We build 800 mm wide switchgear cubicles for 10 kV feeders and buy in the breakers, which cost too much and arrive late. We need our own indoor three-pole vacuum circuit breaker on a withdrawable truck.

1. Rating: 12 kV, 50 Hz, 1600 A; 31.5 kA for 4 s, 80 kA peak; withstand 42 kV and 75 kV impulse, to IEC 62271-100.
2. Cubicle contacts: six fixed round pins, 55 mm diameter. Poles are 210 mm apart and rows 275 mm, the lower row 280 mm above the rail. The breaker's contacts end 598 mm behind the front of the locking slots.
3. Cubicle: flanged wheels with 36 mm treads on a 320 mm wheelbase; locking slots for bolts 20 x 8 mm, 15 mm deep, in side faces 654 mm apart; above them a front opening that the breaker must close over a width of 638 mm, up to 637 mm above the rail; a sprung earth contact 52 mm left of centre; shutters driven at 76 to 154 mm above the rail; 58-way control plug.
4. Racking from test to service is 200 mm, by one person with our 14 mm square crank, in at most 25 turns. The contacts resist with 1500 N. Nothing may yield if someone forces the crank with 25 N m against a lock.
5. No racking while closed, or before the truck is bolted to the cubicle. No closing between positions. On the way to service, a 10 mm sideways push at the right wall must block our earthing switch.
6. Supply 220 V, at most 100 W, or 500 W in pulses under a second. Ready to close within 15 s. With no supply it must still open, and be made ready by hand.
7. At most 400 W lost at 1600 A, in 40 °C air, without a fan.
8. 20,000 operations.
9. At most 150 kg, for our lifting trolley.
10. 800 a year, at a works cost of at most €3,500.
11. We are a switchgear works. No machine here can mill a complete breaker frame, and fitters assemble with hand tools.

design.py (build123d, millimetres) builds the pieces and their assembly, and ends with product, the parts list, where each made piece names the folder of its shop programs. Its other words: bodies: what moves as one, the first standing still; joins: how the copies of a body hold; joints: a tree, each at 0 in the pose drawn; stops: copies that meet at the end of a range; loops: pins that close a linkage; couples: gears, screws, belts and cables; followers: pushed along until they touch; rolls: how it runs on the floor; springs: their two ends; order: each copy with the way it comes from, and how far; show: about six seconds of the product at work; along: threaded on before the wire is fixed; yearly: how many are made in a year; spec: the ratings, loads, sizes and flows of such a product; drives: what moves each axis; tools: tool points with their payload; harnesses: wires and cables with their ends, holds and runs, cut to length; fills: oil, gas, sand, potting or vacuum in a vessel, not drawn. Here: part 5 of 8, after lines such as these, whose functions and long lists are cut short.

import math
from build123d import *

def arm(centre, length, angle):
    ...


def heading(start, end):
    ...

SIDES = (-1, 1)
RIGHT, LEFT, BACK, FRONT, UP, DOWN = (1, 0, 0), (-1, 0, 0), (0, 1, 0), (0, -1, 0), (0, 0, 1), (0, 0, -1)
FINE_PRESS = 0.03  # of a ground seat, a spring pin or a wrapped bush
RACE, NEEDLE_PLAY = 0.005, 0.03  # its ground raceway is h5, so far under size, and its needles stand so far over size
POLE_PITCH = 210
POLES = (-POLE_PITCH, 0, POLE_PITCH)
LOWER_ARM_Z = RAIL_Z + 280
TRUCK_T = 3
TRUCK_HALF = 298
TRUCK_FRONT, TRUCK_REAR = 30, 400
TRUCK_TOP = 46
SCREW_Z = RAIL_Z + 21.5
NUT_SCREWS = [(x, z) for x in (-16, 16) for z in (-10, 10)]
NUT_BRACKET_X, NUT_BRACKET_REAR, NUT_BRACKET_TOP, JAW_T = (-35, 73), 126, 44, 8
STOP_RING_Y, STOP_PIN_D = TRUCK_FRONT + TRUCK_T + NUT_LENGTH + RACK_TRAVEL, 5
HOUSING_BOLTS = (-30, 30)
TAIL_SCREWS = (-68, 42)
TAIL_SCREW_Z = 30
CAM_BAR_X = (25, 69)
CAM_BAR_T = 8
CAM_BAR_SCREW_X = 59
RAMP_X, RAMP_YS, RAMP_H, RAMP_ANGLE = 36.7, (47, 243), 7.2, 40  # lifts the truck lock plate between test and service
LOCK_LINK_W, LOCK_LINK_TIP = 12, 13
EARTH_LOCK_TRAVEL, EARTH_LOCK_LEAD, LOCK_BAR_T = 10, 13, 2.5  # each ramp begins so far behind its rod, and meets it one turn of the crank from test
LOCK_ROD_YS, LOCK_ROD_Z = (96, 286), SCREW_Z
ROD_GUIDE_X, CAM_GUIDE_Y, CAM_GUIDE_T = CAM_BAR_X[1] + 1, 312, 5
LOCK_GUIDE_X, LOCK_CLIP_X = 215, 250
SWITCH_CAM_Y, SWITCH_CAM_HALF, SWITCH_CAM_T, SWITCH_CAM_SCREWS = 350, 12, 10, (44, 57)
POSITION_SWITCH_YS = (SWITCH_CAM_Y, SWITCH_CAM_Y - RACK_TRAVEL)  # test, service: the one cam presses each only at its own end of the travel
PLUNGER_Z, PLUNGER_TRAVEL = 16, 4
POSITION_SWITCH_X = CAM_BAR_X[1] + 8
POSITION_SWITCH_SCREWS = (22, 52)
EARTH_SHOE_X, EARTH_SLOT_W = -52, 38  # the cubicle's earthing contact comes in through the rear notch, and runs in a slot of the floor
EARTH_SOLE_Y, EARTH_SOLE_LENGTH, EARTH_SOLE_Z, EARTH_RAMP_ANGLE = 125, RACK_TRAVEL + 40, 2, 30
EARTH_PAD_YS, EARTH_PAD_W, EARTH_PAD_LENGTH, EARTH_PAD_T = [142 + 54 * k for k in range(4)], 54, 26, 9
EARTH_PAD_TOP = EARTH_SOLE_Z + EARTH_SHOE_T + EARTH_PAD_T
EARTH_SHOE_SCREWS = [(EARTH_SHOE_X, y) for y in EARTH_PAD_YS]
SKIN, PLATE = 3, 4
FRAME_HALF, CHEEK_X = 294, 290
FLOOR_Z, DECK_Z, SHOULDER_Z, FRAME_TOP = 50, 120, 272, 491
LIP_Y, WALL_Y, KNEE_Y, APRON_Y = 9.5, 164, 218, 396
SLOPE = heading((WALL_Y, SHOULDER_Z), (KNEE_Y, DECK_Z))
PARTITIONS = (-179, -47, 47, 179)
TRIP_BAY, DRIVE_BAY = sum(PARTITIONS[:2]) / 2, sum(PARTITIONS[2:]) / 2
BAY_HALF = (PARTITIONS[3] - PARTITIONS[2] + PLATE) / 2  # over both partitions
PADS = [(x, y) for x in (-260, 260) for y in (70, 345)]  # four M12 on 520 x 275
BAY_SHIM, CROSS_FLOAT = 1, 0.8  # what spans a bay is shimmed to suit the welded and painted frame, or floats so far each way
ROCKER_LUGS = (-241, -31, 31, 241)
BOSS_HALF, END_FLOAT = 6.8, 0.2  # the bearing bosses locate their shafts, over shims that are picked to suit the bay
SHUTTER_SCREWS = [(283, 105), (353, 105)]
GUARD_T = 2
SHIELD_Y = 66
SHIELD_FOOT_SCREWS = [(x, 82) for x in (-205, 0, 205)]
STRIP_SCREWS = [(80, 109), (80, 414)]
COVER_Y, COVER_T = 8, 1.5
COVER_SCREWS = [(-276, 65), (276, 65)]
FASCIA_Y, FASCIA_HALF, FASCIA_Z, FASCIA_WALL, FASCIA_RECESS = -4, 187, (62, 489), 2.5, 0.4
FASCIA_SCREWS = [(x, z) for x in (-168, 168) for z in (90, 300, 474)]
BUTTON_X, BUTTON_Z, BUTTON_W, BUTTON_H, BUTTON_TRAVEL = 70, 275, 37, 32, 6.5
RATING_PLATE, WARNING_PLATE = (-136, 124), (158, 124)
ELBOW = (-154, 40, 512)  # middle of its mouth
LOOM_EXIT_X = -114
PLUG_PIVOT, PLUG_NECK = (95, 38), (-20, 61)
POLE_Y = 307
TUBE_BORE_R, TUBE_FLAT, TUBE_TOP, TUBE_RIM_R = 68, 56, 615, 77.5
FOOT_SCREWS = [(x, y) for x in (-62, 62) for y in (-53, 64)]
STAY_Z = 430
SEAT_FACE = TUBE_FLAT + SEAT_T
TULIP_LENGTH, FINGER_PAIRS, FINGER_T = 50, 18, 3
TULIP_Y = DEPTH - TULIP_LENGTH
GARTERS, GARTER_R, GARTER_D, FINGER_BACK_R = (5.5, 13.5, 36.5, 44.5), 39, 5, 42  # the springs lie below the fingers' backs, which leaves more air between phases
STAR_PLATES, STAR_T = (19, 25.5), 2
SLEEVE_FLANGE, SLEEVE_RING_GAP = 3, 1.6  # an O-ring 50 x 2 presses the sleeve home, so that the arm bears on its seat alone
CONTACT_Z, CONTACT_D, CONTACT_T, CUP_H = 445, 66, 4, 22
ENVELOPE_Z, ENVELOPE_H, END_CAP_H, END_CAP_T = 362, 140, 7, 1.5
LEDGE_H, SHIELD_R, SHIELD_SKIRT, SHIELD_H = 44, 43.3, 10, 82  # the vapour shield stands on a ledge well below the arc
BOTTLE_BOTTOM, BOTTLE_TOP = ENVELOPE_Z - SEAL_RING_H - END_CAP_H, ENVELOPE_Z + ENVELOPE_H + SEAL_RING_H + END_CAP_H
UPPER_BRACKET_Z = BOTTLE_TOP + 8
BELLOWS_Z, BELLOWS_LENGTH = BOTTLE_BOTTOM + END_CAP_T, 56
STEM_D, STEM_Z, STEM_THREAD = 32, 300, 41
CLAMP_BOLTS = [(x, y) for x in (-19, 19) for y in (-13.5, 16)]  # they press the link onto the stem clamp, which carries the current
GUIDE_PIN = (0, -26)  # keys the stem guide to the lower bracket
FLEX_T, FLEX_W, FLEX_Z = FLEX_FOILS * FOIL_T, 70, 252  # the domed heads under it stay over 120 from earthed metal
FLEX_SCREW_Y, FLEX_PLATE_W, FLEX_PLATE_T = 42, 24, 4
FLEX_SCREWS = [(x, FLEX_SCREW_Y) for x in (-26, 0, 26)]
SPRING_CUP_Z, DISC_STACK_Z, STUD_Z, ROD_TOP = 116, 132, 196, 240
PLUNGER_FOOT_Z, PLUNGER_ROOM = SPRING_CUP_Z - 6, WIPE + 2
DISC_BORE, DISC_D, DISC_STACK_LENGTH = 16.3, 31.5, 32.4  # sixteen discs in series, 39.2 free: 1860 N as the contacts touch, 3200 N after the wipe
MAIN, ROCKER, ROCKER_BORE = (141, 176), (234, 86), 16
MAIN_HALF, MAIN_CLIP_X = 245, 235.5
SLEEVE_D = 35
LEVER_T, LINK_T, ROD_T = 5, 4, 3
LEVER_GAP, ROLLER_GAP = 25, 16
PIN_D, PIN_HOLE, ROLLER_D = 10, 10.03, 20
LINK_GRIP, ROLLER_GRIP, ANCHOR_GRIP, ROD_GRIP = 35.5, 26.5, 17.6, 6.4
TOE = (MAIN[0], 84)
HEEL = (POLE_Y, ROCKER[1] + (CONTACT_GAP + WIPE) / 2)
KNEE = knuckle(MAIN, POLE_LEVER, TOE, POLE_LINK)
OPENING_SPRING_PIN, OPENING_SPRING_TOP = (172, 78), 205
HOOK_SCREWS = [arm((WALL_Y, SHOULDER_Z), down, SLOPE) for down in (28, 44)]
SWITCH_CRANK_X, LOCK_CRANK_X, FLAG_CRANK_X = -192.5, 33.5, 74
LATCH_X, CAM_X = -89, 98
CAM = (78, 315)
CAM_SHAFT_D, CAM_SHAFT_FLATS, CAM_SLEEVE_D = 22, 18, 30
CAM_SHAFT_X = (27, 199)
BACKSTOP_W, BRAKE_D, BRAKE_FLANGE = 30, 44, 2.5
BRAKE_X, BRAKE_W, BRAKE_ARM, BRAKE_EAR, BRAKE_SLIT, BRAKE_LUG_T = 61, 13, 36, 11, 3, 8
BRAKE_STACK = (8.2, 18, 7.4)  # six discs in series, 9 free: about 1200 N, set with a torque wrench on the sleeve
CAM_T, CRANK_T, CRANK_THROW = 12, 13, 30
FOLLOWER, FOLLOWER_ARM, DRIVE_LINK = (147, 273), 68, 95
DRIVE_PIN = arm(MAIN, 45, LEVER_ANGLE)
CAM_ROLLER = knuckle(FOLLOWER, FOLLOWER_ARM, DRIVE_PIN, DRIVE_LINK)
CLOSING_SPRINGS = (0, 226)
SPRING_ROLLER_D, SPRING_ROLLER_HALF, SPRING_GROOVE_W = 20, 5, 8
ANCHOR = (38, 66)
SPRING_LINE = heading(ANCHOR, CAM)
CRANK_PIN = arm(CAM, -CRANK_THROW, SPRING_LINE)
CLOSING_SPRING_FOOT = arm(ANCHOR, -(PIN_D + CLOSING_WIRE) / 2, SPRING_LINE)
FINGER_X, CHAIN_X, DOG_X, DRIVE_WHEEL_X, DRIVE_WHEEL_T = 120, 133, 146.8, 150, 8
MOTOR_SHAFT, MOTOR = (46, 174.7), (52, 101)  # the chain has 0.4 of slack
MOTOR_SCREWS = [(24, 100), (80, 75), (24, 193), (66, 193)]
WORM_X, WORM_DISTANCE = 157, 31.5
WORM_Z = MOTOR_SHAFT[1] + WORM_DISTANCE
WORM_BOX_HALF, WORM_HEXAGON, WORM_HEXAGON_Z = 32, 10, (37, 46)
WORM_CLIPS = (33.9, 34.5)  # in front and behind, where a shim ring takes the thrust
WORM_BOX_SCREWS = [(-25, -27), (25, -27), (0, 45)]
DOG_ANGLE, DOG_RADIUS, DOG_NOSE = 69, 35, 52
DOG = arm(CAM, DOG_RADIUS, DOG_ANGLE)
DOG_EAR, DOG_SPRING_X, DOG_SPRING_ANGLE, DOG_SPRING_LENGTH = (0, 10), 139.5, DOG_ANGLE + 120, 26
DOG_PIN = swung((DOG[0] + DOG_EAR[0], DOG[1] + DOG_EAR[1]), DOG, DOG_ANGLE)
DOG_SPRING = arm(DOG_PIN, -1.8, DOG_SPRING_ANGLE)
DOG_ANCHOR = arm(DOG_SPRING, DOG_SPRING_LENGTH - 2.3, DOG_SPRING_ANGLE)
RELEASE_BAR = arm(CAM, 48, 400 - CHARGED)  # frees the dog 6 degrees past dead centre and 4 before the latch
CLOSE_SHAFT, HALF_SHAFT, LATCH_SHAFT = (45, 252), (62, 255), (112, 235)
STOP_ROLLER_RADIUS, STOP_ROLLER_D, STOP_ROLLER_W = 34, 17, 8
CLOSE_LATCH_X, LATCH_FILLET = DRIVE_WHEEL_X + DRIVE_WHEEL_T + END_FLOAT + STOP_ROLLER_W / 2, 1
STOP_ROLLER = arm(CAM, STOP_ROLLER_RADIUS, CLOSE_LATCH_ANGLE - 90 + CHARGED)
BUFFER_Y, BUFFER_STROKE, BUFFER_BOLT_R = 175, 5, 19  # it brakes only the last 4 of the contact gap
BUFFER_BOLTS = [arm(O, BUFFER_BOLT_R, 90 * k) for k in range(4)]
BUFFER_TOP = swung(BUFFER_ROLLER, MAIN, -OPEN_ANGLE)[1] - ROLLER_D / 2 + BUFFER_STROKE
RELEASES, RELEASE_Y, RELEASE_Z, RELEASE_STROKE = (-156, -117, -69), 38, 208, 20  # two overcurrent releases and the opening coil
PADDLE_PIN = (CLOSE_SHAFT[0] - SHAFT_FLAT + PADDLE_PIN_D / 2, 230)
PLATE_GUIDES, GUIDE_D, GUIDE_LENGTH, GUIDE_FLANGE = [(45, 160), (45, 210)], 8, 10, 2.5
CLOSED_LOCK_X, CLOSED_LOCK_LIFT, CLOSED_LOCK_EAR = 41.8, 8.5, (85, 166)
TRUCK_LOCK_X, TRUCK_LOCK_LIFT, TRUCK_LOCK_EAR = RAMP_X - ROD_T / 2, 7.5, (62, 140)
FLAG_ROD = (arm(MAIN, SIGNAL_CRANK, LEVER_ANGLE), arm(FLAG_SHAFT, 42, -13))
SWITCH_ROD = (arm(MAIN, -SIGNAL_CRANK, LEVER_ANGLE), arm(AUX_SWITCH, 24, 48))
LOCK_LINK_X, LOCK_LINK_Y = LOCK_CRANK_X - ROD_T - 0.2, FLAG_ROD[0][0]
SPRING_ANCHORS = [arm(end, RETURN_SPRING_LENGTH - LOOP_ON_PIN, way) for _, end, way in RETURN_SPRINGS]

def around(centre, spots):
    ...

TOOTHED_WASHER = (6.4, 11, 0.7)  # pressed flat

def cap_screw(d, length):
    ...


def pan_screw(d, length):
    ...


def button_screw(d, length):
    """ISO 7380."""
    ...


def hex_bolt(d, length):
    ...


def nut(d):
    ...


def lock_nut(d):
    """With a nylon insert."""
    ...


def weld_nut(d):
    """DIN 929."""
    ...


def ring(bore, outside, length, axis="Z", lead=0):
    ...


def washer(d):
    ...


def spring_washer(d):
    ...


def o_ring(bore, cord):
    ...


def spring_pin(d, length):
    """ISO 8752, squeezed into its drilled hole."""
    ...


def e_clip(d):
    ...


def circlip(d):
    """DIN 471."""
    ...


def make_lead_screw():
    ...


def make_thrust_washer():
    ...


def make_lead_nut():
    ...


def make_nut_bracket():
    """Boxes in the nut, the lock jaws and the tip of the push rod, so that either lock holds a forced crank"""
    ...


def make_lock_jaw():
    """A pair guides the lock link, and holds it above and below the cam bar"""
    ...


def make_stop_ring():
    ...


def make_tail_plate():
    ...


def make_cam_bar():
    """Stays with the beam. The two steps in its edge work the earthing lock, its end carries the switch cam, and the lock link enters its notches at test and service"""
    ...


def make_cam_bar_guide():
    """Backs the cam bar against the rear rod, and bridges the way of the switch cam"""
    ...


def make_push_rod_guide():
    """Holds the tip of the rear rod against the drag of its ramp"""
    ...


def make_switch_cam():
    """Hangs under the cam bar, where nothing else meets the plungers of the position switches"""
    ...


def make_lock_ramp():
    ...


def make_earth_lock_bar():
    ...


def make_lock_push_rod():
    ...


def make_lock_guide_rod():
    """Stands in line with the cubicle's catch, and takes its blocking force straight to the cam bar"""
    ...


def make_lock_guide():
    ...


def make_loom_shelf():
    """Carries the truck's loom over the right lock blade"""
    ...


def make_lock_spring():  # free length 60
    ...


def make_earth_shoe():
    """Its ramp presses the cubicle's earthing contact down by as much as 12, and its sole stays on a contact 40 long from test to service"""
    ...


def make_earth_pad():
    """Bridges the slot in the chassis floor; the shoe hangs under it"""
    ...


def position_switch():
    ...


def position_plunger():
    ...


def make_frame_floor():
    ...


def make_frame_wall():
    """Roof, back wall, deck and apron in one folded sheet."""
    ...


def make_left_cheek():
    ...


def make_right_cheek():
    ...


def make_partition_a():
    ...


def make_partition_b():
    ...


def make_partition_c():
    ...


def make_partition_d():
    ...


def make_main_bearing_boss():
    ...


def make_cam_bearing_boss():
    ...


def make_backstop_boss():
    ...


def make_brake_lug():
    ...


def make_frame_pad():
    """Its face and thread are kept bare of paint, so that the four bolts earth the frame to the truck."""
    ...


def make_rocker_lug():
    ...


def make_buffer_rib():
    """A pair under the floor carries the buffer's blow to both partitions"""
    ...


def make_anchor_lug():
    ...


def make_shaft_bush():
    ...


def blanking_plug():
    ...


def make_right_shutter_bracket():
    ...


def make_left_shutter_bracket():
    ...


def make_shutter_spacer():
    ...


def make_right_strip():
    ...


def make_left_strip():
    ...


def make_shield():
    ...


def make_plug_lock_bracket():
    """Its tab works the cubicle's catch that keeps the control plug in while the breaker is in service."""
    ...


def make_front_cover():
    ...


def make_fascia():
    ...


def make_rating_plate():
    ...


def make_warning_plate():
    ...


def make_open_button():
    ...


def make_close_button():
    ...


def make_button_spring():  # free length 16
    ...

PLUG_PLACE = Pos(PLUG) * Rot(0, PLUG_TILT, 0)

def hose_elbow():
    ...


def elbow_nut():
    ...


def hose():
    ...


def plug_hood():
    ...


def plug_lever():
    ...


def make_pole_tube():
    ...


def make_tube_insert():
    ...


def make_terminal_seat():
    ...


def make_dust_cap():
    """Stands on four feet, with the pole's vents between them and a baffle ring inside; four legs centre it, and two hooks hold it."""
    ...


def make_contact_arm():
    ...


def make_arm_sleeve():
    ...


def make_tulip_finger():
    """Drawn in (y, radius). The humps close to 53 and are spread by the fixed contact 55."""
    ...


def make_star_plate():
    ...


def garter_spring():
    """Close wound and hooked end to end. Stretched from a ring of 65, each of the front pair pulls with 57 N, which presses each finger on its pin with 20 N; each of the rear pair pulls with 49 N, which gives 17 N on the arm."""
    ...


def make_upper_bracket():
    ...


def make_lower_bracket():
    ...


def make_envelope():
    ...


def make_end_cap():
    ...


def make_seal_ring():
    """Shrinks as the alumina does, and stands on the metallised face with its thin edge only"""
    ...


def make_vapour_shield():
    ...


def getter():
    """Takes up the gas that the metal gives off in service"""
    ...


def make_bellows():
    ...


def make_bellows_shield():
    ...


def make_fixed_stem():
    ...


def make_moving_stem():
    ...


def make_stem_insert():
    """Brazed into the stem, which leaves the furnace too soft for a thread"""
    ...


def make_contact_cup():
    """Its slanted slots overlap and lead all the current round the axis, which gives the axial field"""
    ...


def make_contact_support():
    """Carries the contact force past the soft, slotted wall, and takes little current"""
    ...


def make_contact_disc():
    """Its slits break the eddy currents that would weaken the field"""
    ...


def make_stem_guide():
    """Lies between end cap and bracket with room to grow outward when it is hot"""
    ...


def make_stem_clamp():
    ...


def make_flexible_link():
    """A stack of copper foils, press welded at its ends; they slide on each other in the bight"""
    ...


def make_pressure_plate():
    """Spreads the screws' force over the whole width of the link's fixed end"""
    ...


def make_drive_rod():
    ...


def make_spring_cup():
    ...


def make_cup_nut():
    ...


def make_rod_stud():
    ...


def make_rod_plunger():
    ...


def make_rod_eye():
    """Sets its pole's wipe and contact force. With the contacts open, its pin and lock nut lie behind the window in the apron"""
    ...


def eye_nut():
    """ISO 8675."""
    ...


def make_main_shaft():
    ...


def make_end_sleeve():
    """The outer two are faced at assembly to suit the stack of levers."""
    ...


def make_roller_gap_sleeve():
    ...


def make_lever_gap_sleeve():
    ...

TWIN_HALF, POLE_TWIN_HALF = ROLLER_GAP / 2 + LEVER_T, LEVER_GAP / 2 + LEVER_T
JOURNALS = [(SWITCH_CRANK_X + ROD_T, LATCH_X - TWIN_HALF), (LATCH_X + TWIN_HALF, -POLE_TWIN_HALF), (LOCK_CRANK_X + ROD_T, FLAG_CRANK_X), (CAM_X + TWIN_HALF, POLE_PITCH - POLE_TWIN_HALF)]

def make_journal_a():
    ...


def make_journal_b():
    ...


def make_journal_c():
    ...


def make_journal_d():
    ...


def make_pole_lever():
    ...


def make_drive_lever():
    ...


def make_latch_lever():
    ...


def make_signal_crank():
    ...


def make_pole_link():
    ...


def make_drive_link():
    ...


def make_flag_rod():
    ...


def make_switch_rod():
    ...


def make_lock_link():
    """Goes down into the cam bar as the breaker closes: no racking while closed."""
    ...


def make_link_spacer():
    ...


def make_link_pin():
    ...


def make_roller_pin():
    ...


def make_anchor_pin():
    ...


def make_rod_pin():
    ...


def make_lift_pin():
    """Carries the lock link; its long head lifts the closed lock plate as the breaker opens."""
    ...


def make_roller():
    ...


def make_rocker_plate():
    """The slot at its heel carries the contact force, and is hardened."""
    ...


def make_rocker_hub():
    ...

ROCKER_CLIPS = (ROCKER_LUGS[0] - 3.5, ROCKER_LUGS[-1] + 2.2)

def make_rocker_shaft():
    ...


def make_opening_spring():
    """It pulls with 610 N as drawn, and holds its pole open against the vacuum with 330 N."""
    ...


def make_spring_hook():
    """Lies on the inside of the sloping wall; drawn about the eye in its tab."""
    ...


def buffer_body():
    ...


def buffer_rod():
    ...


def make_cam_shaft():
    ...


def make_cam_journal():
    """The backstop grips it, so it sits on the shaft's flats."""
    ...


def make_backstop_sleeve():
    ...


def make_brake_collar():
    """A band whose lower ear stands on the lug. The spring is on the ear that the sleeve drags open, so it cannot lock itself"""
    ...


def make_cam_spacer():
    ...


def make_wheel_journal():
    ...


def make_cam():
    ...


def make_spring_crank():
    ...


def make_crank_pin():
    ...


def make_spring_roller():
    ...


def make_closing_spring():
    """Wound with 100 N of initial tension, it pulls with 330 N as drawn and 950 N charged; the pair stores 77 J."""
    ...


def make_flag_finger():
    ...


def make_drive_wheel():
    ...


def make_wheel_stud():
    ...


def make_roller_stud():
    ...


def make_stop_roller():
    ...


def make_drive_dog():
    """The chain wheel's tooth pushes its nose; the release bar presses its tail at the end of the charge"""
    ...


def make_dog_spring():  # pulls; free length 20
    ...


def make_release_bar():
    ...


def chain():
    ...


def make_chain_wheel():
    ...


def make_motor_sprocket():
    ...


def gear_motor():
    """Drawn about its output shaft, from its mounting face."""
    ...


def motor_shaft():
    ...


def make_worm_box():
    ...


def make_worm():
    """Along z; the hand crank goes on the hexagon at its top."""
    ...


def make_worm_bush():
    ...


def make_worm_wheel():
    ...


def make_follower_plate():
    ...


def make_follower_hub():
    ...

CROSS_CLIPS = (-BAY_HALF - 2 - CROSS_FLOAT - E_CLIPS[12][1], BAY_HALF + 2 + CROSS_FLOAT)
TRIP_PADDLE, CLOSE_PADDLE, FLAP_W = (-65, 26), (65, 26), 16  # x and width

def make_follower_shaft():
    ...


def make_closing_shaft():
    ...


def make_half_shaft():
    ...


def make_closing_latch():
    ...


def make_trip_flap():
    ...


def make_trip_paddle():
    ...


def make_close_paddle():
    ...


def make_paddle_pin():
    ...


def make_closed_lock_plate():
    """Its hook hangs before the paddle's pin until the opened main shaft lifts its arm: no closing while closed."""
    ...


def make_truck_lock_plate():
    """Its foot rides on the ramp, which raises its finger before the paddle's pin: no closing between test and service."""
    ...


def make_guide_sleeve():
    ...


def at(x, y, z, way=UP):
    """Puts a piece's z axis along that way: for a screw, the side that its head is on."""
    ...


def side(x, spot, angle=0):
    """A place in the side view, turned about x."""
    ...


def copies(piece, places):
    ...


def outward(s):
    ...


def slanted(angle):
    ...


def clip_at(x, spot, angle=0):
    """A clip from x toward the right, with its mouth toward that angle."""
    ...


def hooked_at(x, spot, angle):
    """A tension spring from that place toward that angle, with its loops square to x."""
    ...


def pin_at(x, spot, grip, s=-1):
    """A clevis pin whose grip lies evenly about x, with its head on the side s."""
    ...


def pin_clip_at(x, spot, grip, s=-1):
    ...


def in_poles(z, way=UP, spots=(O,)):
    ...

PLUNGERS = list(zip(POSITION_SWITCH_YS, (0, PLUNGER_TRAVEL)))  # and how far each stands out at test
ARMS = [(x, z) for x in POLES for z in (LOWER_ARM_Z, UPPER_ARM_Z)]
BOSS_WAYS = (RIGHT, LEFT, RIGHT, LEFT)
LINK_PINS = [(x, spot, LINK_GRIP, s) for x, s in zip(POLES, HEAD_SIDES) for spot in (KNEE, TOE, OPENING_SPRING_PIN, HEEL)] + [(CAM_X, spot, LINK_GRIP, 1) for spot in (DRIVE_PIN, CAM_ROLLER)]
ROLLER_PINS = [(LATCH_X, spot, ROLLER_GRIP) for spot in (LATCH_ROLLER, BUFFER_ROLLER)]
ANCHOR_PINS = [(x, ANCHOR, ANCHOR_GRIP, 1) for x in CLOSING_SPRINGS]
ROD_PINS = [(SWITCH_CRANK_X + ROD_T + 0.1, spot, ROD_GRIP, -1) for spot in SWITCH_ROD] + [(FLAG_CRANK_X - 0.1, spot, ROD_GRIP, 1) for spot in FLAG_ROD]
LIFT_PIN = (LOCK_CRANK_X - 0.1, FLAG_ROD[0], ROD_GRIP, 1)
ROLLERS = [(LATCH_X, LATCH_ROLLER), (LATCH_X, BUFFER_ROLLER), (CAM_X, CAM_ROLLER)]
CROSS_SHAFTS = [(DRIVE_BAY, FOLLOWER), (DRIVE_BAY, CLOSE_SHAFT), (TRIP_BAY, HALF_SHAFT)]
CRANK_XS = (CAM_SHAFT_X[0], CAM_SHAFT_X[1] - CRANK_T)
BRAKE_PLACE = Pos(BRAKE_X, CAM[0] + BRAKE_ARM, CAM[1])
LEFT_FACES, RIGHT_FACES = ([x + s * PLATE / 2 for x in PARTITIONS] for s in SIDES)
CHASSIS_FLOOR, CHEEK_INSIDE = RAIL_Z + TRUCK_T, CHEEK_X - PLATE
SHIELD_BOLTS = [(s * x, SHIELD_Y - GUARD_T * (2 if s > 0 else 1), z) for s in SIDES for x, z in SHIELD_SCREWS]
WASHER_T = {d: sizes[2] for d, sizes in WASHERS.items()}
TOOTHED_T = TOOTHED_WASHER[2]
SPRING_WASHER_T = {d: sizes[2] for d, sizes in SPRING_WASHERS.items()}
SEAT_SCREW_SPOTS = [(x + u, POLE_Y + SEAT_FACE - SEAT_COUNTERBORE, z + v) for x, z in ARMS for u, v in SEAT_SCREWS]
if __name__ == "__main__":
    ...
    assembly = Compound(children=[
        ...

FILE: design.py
        *copies(cap_screw(8, 20), [at(x, -TRUCK_T - 6, SCREW_Z, FRONT) for x in HOUSING_BOLTS]),  # Housing bolt
        *copies(nut(8), [at(x, TRUCK_T, SCREW_Z, BACK) for x in HOUSING_BOLTS]),  # Housing nut
        Pos(0, 0, SCREW_Z) * make_lead_screw(),  # Lead screw-1
        *copies(make_thrust_washer(), [at(0, y, SCREW_Z, BACK) for y in (-5, -13.2)]),  # Thrust washer
        Pos(0, TRUCK_FRONT + TRUCK_T, SCREW_Z) * make_lead_nut(),  # Lead nut-1
        *copies(cap_screw(5, 12), [at(x, TRUCK_FRONT, SCREW_Z + z, FRONT) for x, z in NUT_SCREWS]),  # Lead nut screw
        Pos() * make_nut_bracket(),  # Nut bracket-1
        *copies(make_lock_jaw(), [Pos(0, LOCK_LINK_Y + s * (LOCK_LINK_W + JAW_T + 0.8) / 2, SCREW_Z) for s in SIDES]),  # Lock jaw
        Pos(0, STOP_RING_Y, SCREW_Z) * make_stop_ring(),  # Stop ring-1
        at(-12, STOP_RING_Y + 6, SCREW_Z, RIGHT) * spring_pin(STOP_PIN_D, 24),  # Stop ring pin-1

        Pos(0, TRUCK_REAR - TRUCK_T, 0) * make_tail_plate(),  # Tail plate-1
        at(TAIL_SCREWS[0], TRUCK_REAR, TAIL_SCREW_Z, BACK) * washer(6),  # Tail washer-1
        at(TAIL_SCREWS[0], TRUCK_REAR + WASHER_T[6], TAIL_SCREW_Z, BACK) * hex_bolt(6, 12),  # Tail bolt-1
        at(TAIL_SCREWS[1], TRUCK_REAR - TRUCK_T - PLATE, TAIL_SCREW_Z, FRONT) * cap_screw(6, 20),  # Tail screw-1
        Pos(0, 0, SCREW_Z) * make_cam_bar(),  # Cam bar-1
        Pos(RAMP_X, 0, SCREW_Z + CAM_BAR_T / 2) * make_lock_ramp(),  # Lock ramp-1
        Pos(0, SWITCH_CAM_Y, SCREW_Z - CAM_BAR_T / 2) * make_switch_cam(),  # Switch cam-1
        *copies(cap_screw(4, 16), [at(x, SWITCH_CAM_Y, SCREW_Z + CAM_BAR_T / 2) for x in SWITCH_CAM_SCREWS]),  # Switch cam screw
        at(CAM_BAR_SCREW_X, -TRUCK_T, SCREW_Z, FRONT) * pan_screw(5, 16),  # Cam bar screw-1
        *copies(make_lock_guide(), [Pos(LOCK_GUIDE_X, y, CHASSIS_FLOOR) for y in LOCK_ROD_YS]),  # Lock guide
        Pos() * make_loom_shelf(),  # Loom shelf-1
        Pos(0, CAM_GUIDE_Y, SCREW_Z) * make_cam_bar_guide(),  # Cam bar guide-1
        Pos(ROD_GUIDE_X, LOCK_ROD_YS[1], LOCK_ROD_Z) * make_push_rod_guide(),  # Push rod guide-1
        Pos(TRUCK_HALF, 0, 0) * make_earth_lock_bar(),  # Earth lock bar-1
        Pos(TRUCK_HALF, LOCK_ROD_YS[0], LOCK_ROD_Z) * make_lock_push_rod(),  # Lock push rod-1
        Pos(TRUCK_HALF, LOCK_ROD_YS[1], LOCK_ROD_Z) * make_lock_guide_rod(),  # Lock guide rod-1
        *copies(cap_screw(6, 10), [at(TRUCK_HALF + LOCK_BAR_T, y, LOCK_ROD_Z, RIGHT) for y in LOCK_ROD_YS]),  # Lock bar screw
        *copies(e_clip(8), [clip_at(LOCK_CLIP_X, (y, LOCK_ROD_Z)) for y in LOCK_ROD_YS]),  # Lock rod clip
        *copies(make_lock_spring(), [at(TRUCK_HALF - TRUCK_T, y, LOCK_ROD_Z, LEFT) for y in LOCK_ROD_YS]),  # Lock spring
        *copies(make_earth_pad(), [Pos(EARTH_SHOE_X, y, EARTH_PAD_TOP) for y in EARTH_PAD_YS]),  # Earth pad
        Pos(EARTH_SHOE_X, 0, EARTH_SOLE_Z) * make_earth_shoe(),  # Earth shoe-1
        *copies(spring_washer(10), [at(*spot, EARTH_PAD_TOP) for spot in EARTH_SHOE_SCREWS]),  # Earth shoe washer
        *copies(cap_screw(10, 25), [at(*spot, EARTH_PAD_TOP + SPRING_WASHER_T[10]) for spot in EARTH_SHOE_SCREWS]),  # Earth shoe screw
        *copies(position_switch(), [Pos(POSITION_SWITCH_X, y, CHASSIS_FLOOR) for y in POSITION_SWITCH_YS]),  # Position switch
        *copies(position_plunger(), [Pos(CAM_BAR_X[1] - out, y, PLUNGER_Z) for y, out in PLUNGERS]),  # Position plunger
        *copies(pan_screw(4, 30), [at(POSITION_SWITCH_X + x, y, CHASSIS_FLOOR + 27) for y in POSITION_SWITCH_YS for x in POSITION_SWITCH_SCREWS]),  # Position switch screw

        Pos() * make_frame_floor(),  # Frame floor-1
        Pos() * make_frame_wall(),  # Frame wall-1
        Pos(PLATE / 2 - CHEEK_X, 0, 0) * make_left_cheek(),  # Left cheek-1
        Pos(CHEEK_X - PLATE / 2, 0, 0) * make_right_cheek(),  # Right cheek-1
        Pos(PARTITIONS[0], 0, 0) * make_partition_a(),  # Partition A-1
        Pos(PARTITIONS[1], 0, 0) * make_partition_b(),  # Partition B-1
        Pos(PARTITIONS[2], 0, 0) * make_partition_c(),  # Partition C-1
        Pos(PARTITIONS[3], 0, 0) * make_partition_d(),  # Partition D-1
        *copies(make_main_bearing_boss(), [at(x, *MAIN, way) for x, way in zip(PARTITIONS, BOSS_WAYS)]),  # Main bearing boss
        at(PARTITIONS[2], *CAM, RIGHT) * make_backstop_boss(),  # Backstop boss-1
        at(PARTITIONS[3], *CAM, LEFT) * make_cam_bearing_boss(),  # Cam bearing boss-1
        *copies(make_frame_pad(), [Pos(x, y, FLOOR_Z) for x, y in PADS]),  # Frame pad
        *copies(cap_screw(12, 16), [at(x, y, TRUCK_TOP - TRUCK_T, DOWN) for x, y in PADS]),  # Frame bolt
        *copies(make_rocker_lug(), [side(x, ROCKER) for x in ROCKER_LUGS]),  # Rocker lug
        *copies(make_anchor_lug(), [side(x + s * (ANCHOR_GRIP - LEVER_T - 0.6) / 2, ANCHOR) for x in CLOSING_SPRINGS for s in SIDES]),  # Anchor lug
        *copies(make_buffer_rib(), [Pos(TRIP_BAY, BUFFER_Y + s * BUFFER_BOLT_R / 2, FLOOR_Z) for s in SIDES]),  # Buffer rib
        *copies(blanking_plug(), [at(s * CHEEK_X, *MAIN, outward(s)) for s in SIDES]),  # Blanking plug
        *copies(make_shutter_spacer(), [Pos(s * (CHEEK_X + PLATE / 2), 0, 0) for s in SIDES]),  # Shutter spacer
        Pos(-FRAME_HALF, 0, 0) * make_left_shutter_bracket(),  # Left shutter bracket-1
        Pos(FRAME_HALF, 0, 0) * make_right_shutter_bracket(),  # Right shutter bracket-1
        *copies(cap_screw(8, 20), [at(s * (FRAME_HALF + SKIN), *spot, outward(s)) for s in SIDES for spot in SHUTTER_SCREWS]),  # Shutter screw
        *copies(weld_nut(8), [at(s * CHEEK_INSIDE, *spot, outward(-s)) for s in SIDES for spot in SHUTTER_SCREWS]),  # Weld nut
        *copies(weld_nut(6), [at(x, LIP_Y + SKIN, z, BACK) for x, z in COVER_SCREWS]),  # Cover nut
        *copies(weld_nut(6), [at(*spot, FRAME_TOP - SKIN, DOWN) for spot in SHIELD_FOOT_SCREWS]),  # Roof nut

        Pos() * make_left_strip(),  # Left strip-1
        Pos() * make_right_strip(),  # Right strip-1
        *copies(ring(*TOOTHED_WASHER), [at(s * (CHEEK_X + GUARD_T), *spot, outward(s)) for s in SIDES for spot in STRIP_SCREWS]),  # Strip washer
        *copies(cap_screw(6, 8), [at(s * (CHEEK_X + GUARD_T + TOOTHED_T), *spot, outward(s)) for s in SIDES for spot in STRIP_SCREWS]),  # Strip screw
        Pos() * make_shield(),  # Shield-1
        Pos() * make_plug_lock_bracket(),  # Plug lock bracket-1
        *copies(cap_screw(6, 16), [at(*spot, FRONT) for spot in SHIELD_BOLTS]),  # Shield screw
        *copies(washer(6), [at(x, SHIELD_Y + GUARD_T, z, BACK) for x, _, z in SHIELD_BOLTS]),  # Shield washer
        *copies(nut(6), [at(x, SHIELD_Y + GUARD_T + WASHER_T[6], z, BACK) for x, _, z in SHIELD_BOLTS]),  # Shield nut
        *copies(ring(*TOOTHED_WASHER), [at(*spot, FRAME_TOP + GUARD_T) for spot in SHIELD_FOOT_SCREWS]),  # Shield foot washer
        *copies(cap_screw(6, 12), [at(*spot, FRAME_TOP + GUARD_T + TOOTHED_T) for spot in SHIELD_FOOT_SCREWS]),  # Shield foot screw
        Pos() * make_front_cover(),  # Front cover-1
        *copies(ring(*TOOTHED_WASHER), [at(x, COVER_Y, z, FRONT) for x, z in COVER_SCREWS]),  # Cover washer
        *copies(cap_screw(6, 12), [at(x, COVER_Y - TOOTHED_T, z, FRONT) for x, z in COVER_SCREWS]),  # Cover screw
        Pos(0, FASCIA_Y, 0) * make_fascia(),  # Fascia-1
        *copies(pan_screw(2.9, 9.5), [at(x, COVER_Y + COVER_T, z, BACK) for x, z in FASCIA_SCREWS]),  # Fascia screw
        Pos(RATING_PLATE[0], FASCIA_Y, RATING_PLATE[1]) * make_rating_plate(),  # Rating plate-1
        Pos(WARNING_PLATE[0], FASCIA_Y, WARNING_PLATE[1]) * make_warning_plate(),  # Warning plate-1
        Pos(-BUTTON_X, FASCIA_Y, BUTTON_Z) * make_open_button(),  # Open button-1
        Pos(BUTTON_X, FASCIA_Y, BUTTON_Z) * make_close_button(),  # Close button-1
        *copies(make_button_spring(), [at(s * BUTTON_X, COVER_Y, BUTTON_Z, FRONT) for s in SIDES]),  # Button spring
        Pos(ELBOW) * hose_elbow(),  # Hose elbow-1
        at(LOOM_EXIT_X, ELBOW[1], FRAME_TOP - SKIN, DOWN) * elbow_nut(),  # Elbow nut-1
        Pos() * hose(),  # Hose-1
        PLUG_PLACE * plug_hood(),  # Plug hood-1
        PLUG_PLACE * Pos(PLUG_PIVOT[0], 0, PLUG_PIVOT[1]) * plug_lever(),  # Plug lever-1

        *copies(make_pole_tube(), in_poles(0)),  # Pole tube
        *copies(make_tube_insert(), in_poles(DECK_Z, UP, FOOT_SCREWS) + [at(x, WALL_Y, STAY_Z, BACK) for x in POLES]),  # Tube insert
        *copies(washer(10), in_poles(DECK_Z - SKIN, DOWN, FOOT_SCREWS) + [at(x, WALL_Y - SKIN, STAY_Z, FRONT) for x in POLES]),  # Pole washer
        *copies(cap_screw(10, 20), in_poles(DECK_Z - SKIN - WASHER_T[10], DOWN, FOOT_SCREWS) + [at(x, WALL_Y - SKIN - WASHER_T[10], STAY_Z, FRONT) for x in POLES]),  # Pole screw
        *copies(make_terminal_seat(), [Pos(x, POLE_Y + TUBE_FLAT, z) for x, z in ARMS]),  # Terminal seat
        *copies(spring_washer(8), [at(*spot, BACK) for spot in SEAT_SCREW_SPOTS]),  # Seat washer
        *copies(cap_screw(8, 30), [at(x, y + SPRING_WASHER_T[8], z, BACK) for x, y, z in SEAT_SCREW_SPOTS]),  # Seat screw
        *copies(make_dust_cap(), in_poles(TUBE_TOP)),  # Dust cap
        *copies(make_contact_arm(), [Pos(x, POLE_Y + SEAT_FACE, z) for x, z in ARMS]),  # Contact arm
        *copies(make_arm_sleeve(), [Pos(x, POLE_Y + SEAT_FACE, z) for x, z in ARMS]),  # Arm sleeve
        *copies(o_ring(50, 2), [at(x, POLE_Y + SEAT_FACE + SLEEVE_FLANGE + SLEEVE_RING_GAP / 2, z, BACK) for x, z in ARMS]),  # Sleeve ring
        *copies(spring_washer(16), [at(x, POLE_Y + SEAT_FACE + 15, z, BACK) for x, z in ARMS]),  # Arm washer
        *copies(cap_screw(16, 40), [at(x, POLE_Y + SEAT_FACE + 15 + SPRING_WASHER_T[16], z, BACK) for x, z in ARMS]),  # Arm bolt
        *copies(make_tulip_finger(), [Location((x, TULIP_Y, z), (0, 360 * k / FINGER_PAIRS, 0)) * Pos(s * FINGER_T / 2, 0, 0) for x, z in ARMS for k in range(FINGER_PAIRS) for s in SIDES]),  # Tulip finger
        *copies(make_star_plate(), [Pos(x, TULIP_Y + y, z) for x, z in ARMS for y in STAR_PLATES]),  # Star plate
        *copies(garter_spring(), [at(x, TULIP_Y + y, z, BACK) for x, z in ARMS for y in GARTERS]),  # Garter spring
        *copies(make_upper_bracket(), in_poles(UPPER_BRACKET_Z)),  # Upper bracket
        *copies(make_lower_bracket(), in_poles(LOWER_ARM_Z)),  # Lower bracket
        *copies(spring_washer(16), in_poles(UPPER_BRACKET_Z + 18)),  # Stem washer
        *copies(cap_screw(16, 60), in_poles(UPPER_BRACKET_Z + 18 + SPRING_WASHER_T[16])),  # Stem bolt
        *copies(make_envelope(), in_poles(ENVELOPE_Z)),  # Envelope
        *copies(make_end_cap(), in_poles(BOTTLE_BOTTOM) + in_poles(BOTTLE_TOP, DOWN)),  # End cap
        *copies(make_seal_ring(), in_poles(BOTTLE_BOTTOM + END_CAP_H) + in_poles(BOTTLE_TOP - END_CAP_H, DOWN)),  # Seal ring
        *copies(getter(), in_poles(BOTTLE_TOP - END_CAP_T, DOWN)),  # Getter
        *copies(make_vapour_shield(), in_poles(ENVELOPE_Z + LEDGE_H)),  # Vapour shield
        *copies(make_bellows(), in_poles(BELLOWS_Z)),  # Bellows
        *copies(make_bellows_shield(), in_poles(BELLOWS_Z + BELLOWS_LENGTH)),  # Bellows shield
        *copies(make_fixed_stem(), in_poles(BOTTLE_TOP)),  # Fixed stem
        *copies(make_moving_stem(), in_poles(STEM_Z)),  # Moving stem
        *copies(make_stem_insert(), in_poles(STEM_Z)),  # Stem insert
        *copies(make_contact_cup(), in_poles(CONTACT_Z - CONTACT_T - CUP_H) + in_poles(CONTACT_Z + CONTACT_T + CUP_H, DOWN)),  # Contact cup
        *copies(make_contact_support(), in_poles(CONTACT_Z - CONTACT_T, DOWN) + in_poles(CONTACT_Z + CONTACT_T)),  # Contact support
        *copies(make_contact_disc(), in_poles(CONTACT_Z) + in_poles(CONTACT_Z, DOWN)),  # Contact disc
        *copies(make_stem_guide(), in_poles(BOTTLE_BOTTOM)),  # Stem guide
        *copies(spring_pin(3, 12), in_poles(BOTTLE_BOTTOM - 1, DOWN, [GUIDE_PIN])),  # Guide pin
        *copies(make_stem_clamp(), in_poles(STEM_Z)),  # Stem clamp
        *copies(cap_screw(8, 45), in_poles(STEM_Z + 12, RIGHT, [(25, -23)])),  # Clamp screw
        *copies(make_flexible_link(), in_poles(FLEX_Z)),  # Flexible link
        *copies(spring_washer(6), in_poles(STEM_Z - FLEX_T, DOWN, CLAMP_BOLTS)),  # Clamp washer
        *copies(hex_bolt(6, 20), in_poles(STEM_Z - FLEX_T - SPRING_WASHER_T[6], DOWN, CLAMP_BOLTS)),  # Clamp bolt
        *copies(make_pressure_plate(), in_poles(FLEX_Z)),  # Pressure plate
        *copies(spring_washer(8), in_poles(FLEX_Z - FLEX_PLATE_T, DOWN, FLEX_SCREWS)),  # Link washer
        *copies(button_screw(8, 30), in_poles(FLEX_Z - FLEX_PLATE_T - SPRING_WASHER_T[8], DOWN, FLEX_SCREWS)),  # Link screw
        *copies(spring_washer(12), in_poles(STEM_Z - FLEX_T, DOWN)),  # Stud washer
        *copies(nut(12), in_poles(STEM_Z - FLEX_T - SPRING_WASHER_T[12], DOWN)),  # Stud nut
        *copies(make_drive_rod(), in_poles(SPRING_CUP_Z)),  # Drive rod
        *copies(make_rod_stud(), in_poles(STUD_Z)),  # Rod stud
        *copies(make_spring_cup(), in_poles(SPRING_CUP_Z)),  # Spring cup
        *copies(make_cup_nut(), in_poles(SPRING_CUP_Z)),  # Cup nut
        *copies(ring(DISC_BORE, DISC_D, DISC_STACK_LENGTH), in_poles(DISC_STACK_Z)),  # Contact spring
        *copies(make_rod_plunger(), in_poles(PLUNGER_FOOT_Z)),  # Rod plunger
        *copies(make_rod_eye(), in_poles(HEEL[1])),  # Rod eye
        *copies(eye_nut(), in_poles(PLUNGER_FOOT_Z, DOWN)),  # Eye nut

        side(0, MAIN) * make_main_shaft(),  # Main shaft-1
        *copies(ring(SLEEVE_D + NEEDLE_PLAY, 42, 12), [at(x - 5.5 * way[0], *MAIN, way) for x, way in zip(PARTITIONS, BOSS_WAYS)]),  # Main bearing
        *copies(ring(SLEEVE_D + 0.1, 45, BAY_SHIM), [at(x + s * (BOSS_HALF + END_FLOAT), *MAIN, outward(-s)) for x, s in zip(PARTITIONS[2:], SIDES)]),  # Main shim
        side(JOURNALS[0][0], MAIN) * make_journal_a(),  # Journal A-1
        side(JOURNALS[1][0], MAIN) * make_journal_b(),  # Journal B-1
        side(JOURNALS[2][0], MAIN) * make_journal_c(),  # Journal C-1
        side(JOURNALS[3][0], MAIN) * make_journal_d(),  # Journal D-1
        *copies(make_end_sleeve(), [side(x, MAIN) for x in (-MAIN_CLIP_X, FLAG_CRANK_X + ROD_T, POLE_PITCH + POLE_TWIN_HALF)]),  # End sleeve
        *copies(make_lever_gap_sleeve(), [side(x - LEVER_GAP / 2, MAIN) for x in POLES]),  # Lever gap sleeve
        *copies(make_roller_gap_sleeve(), [side(x, MAIN) for x in (LATCH_X - ROLLER_GAP / 2, POLE_TWIN_HALF, CAM_X - ROLLER_GAP / 2)]),  # Roller gap sleeve
        *copies(circlip(30), [at(s * MAIN_CLIP_X, *MAIN, outward(s)) for s in SIDES]),  # Main circlip
        *copies(make_pole_lever(), [side(x + u, MAIN) for x in POLES for u in (-POLE_TWIN_HALF, LEVER_GAP / 2)]),  # Pole lever
        *copies(make_latch_lever(), [side(LATCH_X + u, MAIN) for u in (-TWIN_HALF, ROLLER_GAP / 2)]),  # Latch lever
        *copies(make_drive_lever(), [side(CAM_X + u, MAIN) for u in (-TWIN_HALF, ROLLER_GAP / 2)]),  # Drive lever
        *copies(make_signal_crank(), [side(SWITCH_CRANK_X, MAIN, 180), side(LOCK_CRANK_X, MAIN), side(FLAG_CRANK_X, MAIN)]),  # Signal crank
        *copies(make_pole_link(), [side(x + s * (LEVER_GAP - LINK_T - 0.5) / 2 - LINK_T / 2, KNEE, heading(KNEE, TOE)) for x in POLES for s in SIDES]),  # Pole link
        *copies(make_drive_link(), [side(CAM_X + s * (TWIN_HALF + LINK_T / 2 + 0.3) - LINK_T / 2, DRIVE_PIN, heading(DRIVE_PIN, CAM_ROLLER)) for s in SIDES]),  # Drive link
        *copies(make_link_spacer(), [side(x - 8, spot) for x in POLES for spot in (KNEE, TOE)]),  # Link spacer
        *copies(make_link_pin(), [pin_at(*pin) for pin in LINK_PINS]),  # Link pin
        *copies(e_clip(8), [pin_clip_at(*pin) for pin in LINK_PINS]),  # Link pin clip
        *copies(make_roller(), [side(x - ROLLER_GAP / 2 + 0.2, spot) for x, spot in ROLLERS]),  # Roller
        *copies(ring(PIN_D + NEEDLE_PLAY, 14, 15), [at(x - 7.5, *spot, RIGHT) for x, spot in ROLLERS]),  # Roller bearing
        *copies(make_roller_pin(), [pin_at(*pin) for pin in ROLLER_PINS]),  # Roller pin
        *copies(e_clip(8), [pin_clip_at(*pin) for pin in ROLLER_PINS]),  # Roller pin clip
        *copies(make_rocker_plate(), [side(x + u, ROCKER) for x in POLES for u in (-POLE_TWIN_HALF, LEVER_GAP / 2)]),  # Rocker plate
        *copies(make_rocker_hub(), [side(x, ROCKER) for x in POLES]),  # Rocker hub
        side(0, ROCKER) * make_rocker_shaft(),  # Rocker shaft-1
        *copies(e_clip(12), [clip_at(x, ROCKER) for x in ROCKER_CLIPS]),  # Rocker shaft clip
        *copies(make_opening_spring(), [hooked_at(x, (OPENING_SPRING_PIN[0], OPENING_SPRING_TOP), 270) for x in POLES]),  # Opening spring
        *copies(make_spring_hook(), [Pos(x, OPENING_SPRING_PIN[0], OPENING_SPRING_TOP) for x in POLES]),  # Spring hook
        *copies(washer(6), [at(x, *spot, slanted(SLOPE + 90)) for x in POLES for spot in HOOK_SCREWS]),  # Hook washer
        *copies(cap_screw(6, 16), [at(x, *arm(spot, WASHER_T[6], SLOPE + 90), slanted(SLOPE + 90)) for x in POLES for spot in HOOK_SCREWS]),  # Hook screw
        *copies(lock_nut(6), [at(x, *arm(spot, SKIN + PLATE, SLOPE - 90), slanted(SLOPE - 90)) for x in POLES for spot in HOOK_SCREWS]),  # Hook nut
        Pos(LATCH_X, BUFFER_Y, FLOOR_Z + SKIN) * buffer_body(),  # Buffer body-1
        Pos(LATCH_X, BUFFER_Y, BUFFER_TOP) * buffer_rod(),  # Buffer rod-1
        *copies(hex_bolt(5, 16), [at(*spot, FLOOR_Z, DOWN) for spot in around((LATCH_X, BUFFER_Y), BUFFER_BOLTS)]),  # Buffer bolt
        side(SWITCH_CRANK_X + ROD_T + 0.2, SWITCH_ROD[0], heading(*SWITCH_ROD)) * make_switch_rod(),  # Switch rod-1
        side(LOCK_LINK_X, FLAG_ROD[0]) * make_lock_link(),  # Lock link-1
        side(FLAG_CRANK_X - ROD_T - 0.2, FLAG_ROD[0], heading(*FLAG_ROD)) * make_flag_rod(),  # Flag rod-1
        *copies(make_rod_pin(), [pin_at(*pin) for pin in ROD_PINS]),  # Rod pin
        *copies(e_clip(4), [pin_clip_at(*pin) for pin in ROD_PINS]),  # Rod pin clip
        pin_at(*LIFT_PIN) * make_lift_pin(),  # Lift pin-1
        pin_clip_at(*LIFT_PIN) * e_clip(4),  # Lift pin clip-1

        side(CAM_SHAFT_X[0], CAM) * make_cam_shaft(),  # Cam shaft-1
        at(PARTITIONS[2] - BOSS_HALF, *CAM, RIGHT) * ring(CAM_SLEEVE_D + NEEDLE_PLAY, 37, BACKSTOP_W),  # Backstop-1
        at(PARTITIONS[2] - BOSS_HALF, *CAM, RIGHT) * make_backstop_sleeve(),  # Backstop sleeve-1
        side(BRAKE_X, CAM) * make_brake_collar(),  # Brake collar-1
        BRAKE_PLACE * Pos(0, 0, -BRAKE_EAR) * make_brake_lug(),  # Brake lug-1
        BRAKE_PLACE * Pos(0, 0, BRAKE_EAR) * ring(*BRAKE_STACK),  # Brake spring-1
        BRAKE_PLACE * Pos(0, 0, BRAKE_EAR + BRAKE_STACK[2]) * cap_screw(8, 50),  # Brake screw-1
        BRAKE_PLACE * at(0, 0, -BRAKE_EAR - BRAKE_LUG_T, DOWN) * nut(8),  # Brake nut-1
        at(PARTITIONS[3] + 5.5, *CAM, LEFT) * ring(CAM_SLEEVE_D + NEEDLE_PLAY, 37, 12),  # Cam bearing-1
        at(CRANK_XS[1], *CAM, LEFT) * ring(CAM_SLEEVE_D + 0.1, 42, BAY_SHIM),  # Cam shim-1
        side(CAM_SHAFT_X[0] + CRANK_T, CAM) * make_cam_journal(),  # Cam journal-1
        side(CAM_X, CAM) * make_cam(),  # Cam-1
        side(CAM_X + CAM_T / 2, CAM) * make_cam_spacer(),  # Cam spacer-1
        side(FINGER_X, CAM) * make_flag_finger(),  # Flag finger-1
        *copies(make_wheel_journal(), [side(x, CAM) for x in (FINGER_X + 2, DRIVE_WHEEL_X + DRIVE_WHEEL_T)]),  # Wheel journal
        side(CHAIN_X, CAM) * make_chain_wheel(),  # Chain wheel-1
        side(DRIVE_WHEEL_X, CAM) * make_drive_wheel(),  # Drive wheel-1
        at(DRIVE_WHEEL_X, *DOG, LEFT) * make_wheel_stud(),  # Wheel stud-1
        at(DRIVE_WHEEL_X + DRIVE_WHEEL_T, *STOP_ROLLER, RIGHT) * make_roller_stud(),  # Roller stud-1
        side(DOG_X - 3, DOG, DOG_ANGLE) * make_drive_dog(),  # Drive dog-1
        at(DOG_X + 3, *DOG_PIN, LEFT) * spring_pin(3, 12),  # Dog pin-1
        hooked_at(DOG_SPRING_X, DOG_SPRING, DOG_SPRING_ANGLE) * make_dog_spring(),  # Dog spring-1
        at(DRIVE_WHEEL_X + DRIVE_WHEEL_T, *DOG_ANCHOR, LEFT) * spring_pin(4, 20),  # Dog anchor-1
        side(CLOSE_LATCH_X - STOP_ROLLER_W / 2, STOP_ROLLER) * make_stop_roller(),  # Stop roller-1
        at(CLOSE_LATCH_X - STOP_ROLLER_W / 2, *STOP_ROLLER, RIGHT) * ring(9 + NEEDLE_PLAY, 13, STOP_ROLLER_W),  # Stop roller bearing-1

        side(LEFT_FACES[3], RELEASE_BAR) * make_release_bar(),  # Release bar-1
        at(RIGHT_FACES[3], *RELEASE_BAR, RIGHT) * cap_screw(4, 12),  # Release bar screw-1
        *copies(make_spring_crank(), [side(x, CAM) for x in CRANK_XS]),  # Spring crank
        *copies(spring_pin(4, 36), [at(x + CRANK_T / 2, CAM[0] - 18, CAM[1], BACK) for x in CRANK_XS]),  # Crank cross pin
        *copies(make_crank_pin(), [at(x, *CRANK_PIN, outward(s)) for x, s in zip(CAM_SHAFT_X, SIDES)]),  # Crank pin
        *copies(washer(8), [at(x + s * (SPRING_ROLLER_HALF + END_FLOAT), *CRANK_PIN, outward(s)) for x, s in zip(CLOSING_SPRINGS, SIDES)]),  # Crank washer
        *copies(nut(8), [at(x + s * (SPRING_ROLLER_HALF + END_FLOAT + WASHER_T[8]), *CRANK_PIN, outward(s)) for x, s in zip(CLOSING_SPRINGS, SIDES)]),  # Crank nut
        *copies(make_spring_roller(), [at(x, *CRANK_PIN, RIGHT) for x in CLOSING_SPRINGS]),  # Spring roller
        *copies(ring(12, 14 + FINE_PRESS, 2 * SPRING_ROLLER_HALF), [at(x - SPRING_ROLLER_HALF, *CRANK_PIN, RIGHT) for x in CLOSING_SPRINGS]),  # Spring roller bush
        *copies(make_closing_spring(), [hooked_at(x, CLOSING_SPRING_FOOT, SPRING_LINE) for x in CLOSING_SPRINGS]),  # Closing spring
        *copies(make_anchor_pin(), [pin_at(*pin) for pin in ANCHOR_PINS]),  # Anchor pin
        *copies(e_clip(8), [pin_clip_at(*pin) for pin in ANCHOR_PINS]),  # Anchor pin clip
        side(CHAIN_X, CAM) * chain(),  # Chain-1
        side(CHAIN_X, MOTOR_SHAFT) * make_motor_sprocket(),  # Motor sprocket-1
        at(CHAIN_X - 12, MOTOR_SHAFT[0] - 15, MOTOR_SHAFT[1], BACK) * spring_pin(5, 30),  # Sprocket pin-1
        side(RIGHT_FACES[2], MOTOR_SHAFT) * gear_motor(),  # Gear motor-1
        side(RIGHT_FACES[2], MOTOR_SHAFT) * motor_shaft(),  # Motor shaft-1
        *copies(cap_screw(6, 12), [at(LEFT_FACES[2], *spot, LEFT) for spot in MOTOR_SCREWS]),  # Motor screw
        side(WORM_X, MOTOR_SHAFT) * make_worm_box(),  # Worm box-1
        *copies(cap_screw(6, 12), [at(RIGHT_FACES[3], *spot, RIGHT) for spot in around(MOTOR_SHAFT, WORM_BOX_SCREWS)]),  # Worm box screw
        side(WORM_X, MOTOR_SHAFT) * make_worm_wheel(),  # Worm wheel-1
        at(WORM_X - 8, *MOTOR_SHAFT, RIGHT) * ring(20 + NEEDLE_PLAY, 26, 26),  # Roller clutch-1
        at(WORM_X, MOTOR_SHAFT[0], WORM_Z, FRONT) * make_worm(),  # Worm-1
        *copies(make_worm_bush(), [at(WORM_X, MOTOR_SHAFT[0] + s * WORM_BOX_HALF, WORM_Z, (0, s, 0)) for s in SIDES]),  # Worm bush
        at(WORM_X, MOTOR_SHAFT[0] + WORM_CLIPS[1], WORM_Z, FRONT) * ring(12, 18, 1),  # Worm shim-1
        *copies(circlip(12), [Location(Plane((WORM_X, MOTOR_SHAFT[0] + s * clip, WORM_Z), x_dir=UP, z_dir=(0, s, 0))) for s, clip in zip(SIDES, WORM_CLIPS)]),  # Worm circlip
        *copies(make_follower_plate(), [side(CAM_X + u, FOLLOWER) for u in (-TWIN_HALF, ROLLER_GAP / 2)]),  # Follower plate
        side(CAM_X, FOLLOWER) * make_follower_hub(),  # Follower hub-1
        side(DRIVE_BAY, FOLLOWER) * make_follower_shaft(),  # Follower shaft-1

        *copies(make_shaft_bush(), [at(bay + s * BAY_HALF, *spot, outward(s)) for bay, spot in CROSS_SHAFTS for s in SIDES]),  # Shaft bush
        *copies(e_clip(12), [clip_at(bay + x, spot) for bay, spot in CROSS_SHAFTS for x in CROSS_CLIPS]),  # Shaft clip
        *copies(spring_pin(4, 24), [at(x, y - 12, z, BACK) for x, (y, z) in ((CAM_X, FOLLOWER), (CLOSE_LATCH_X, CLOSE_SHAFT))]),  # Hub pin
        side(DRIVE_BAY, CLOSE_SHAFT) * make_closing_shaft(),  # Closing shaft-1
        side(CLOSE_LATCH_X, CLOSE_SHAFT) * make_closing_latch(),  # Closing latch-1
        side(CLOSE_PADDLE[0], CLOSE_SHAFT) * make_close_paddle(),  # Close paddle-1
        side(0, PADDLE_PIN) * make_paddle_pin(),  # Paddle pin-1
        Pos(CLOSED_LOCK_X, 0, 0) * make_closed_lock_plate(),  # Closed lock plate-1
        Pos(TRUCK_LOCK_X, 0, 0) * make_truck_lock_plate(),  # Truck lock plate-1
        *copies(make_guide_sleeve(), [at(LEFT_FACES[2], *spot, LEFT) for spot in PLATE_GUIDES]),  # Guide sleeve
        *copies(washer(8), [at(CLOSED_LOCK_X - 0.2 - k * WASHER_T[8], *spot, LEFT) for k in (0, 1) for spot in PLATE_GUIDES]),  # Guide washer
        *copies(cap_screw(4, 16), [at(LEFT_FACES[2] - GUIDE_LENGTH - GUIDE_FLANGE, *spot, LEFT) for spot in PLATE_GUIDES]),  # Guide screw
        *copies(spring_pin(4, 10), [at(CLOSED_LOCK_X + ROD_T, *CLOSED_LOCK_EAR, LEFT), at(TRUCK_LOCK_X + ROD_T, *TRUCK_LOCK_EAR, LEFT)]),  # Lock ear pin
        *copies(spring_pin(4, 22), [at(RIGHT_FACES[2], *spot, LEFT) for spot in SPRING_ANCHORS[3:]]),  # Lock anchor
        side(TRIP_BAY, HALF_SHAFT) * make_half_shaft(),  # Half shaft-1
        *copies(make_trip_flap(), [side(x, HALF_SHAFT) for x in RELEASES[:2]]),  # Trip flap
        side(TRIP_PADDLE[0], HALF_SHAFT) * make_trip_paddle(),  # Trip paddle-1
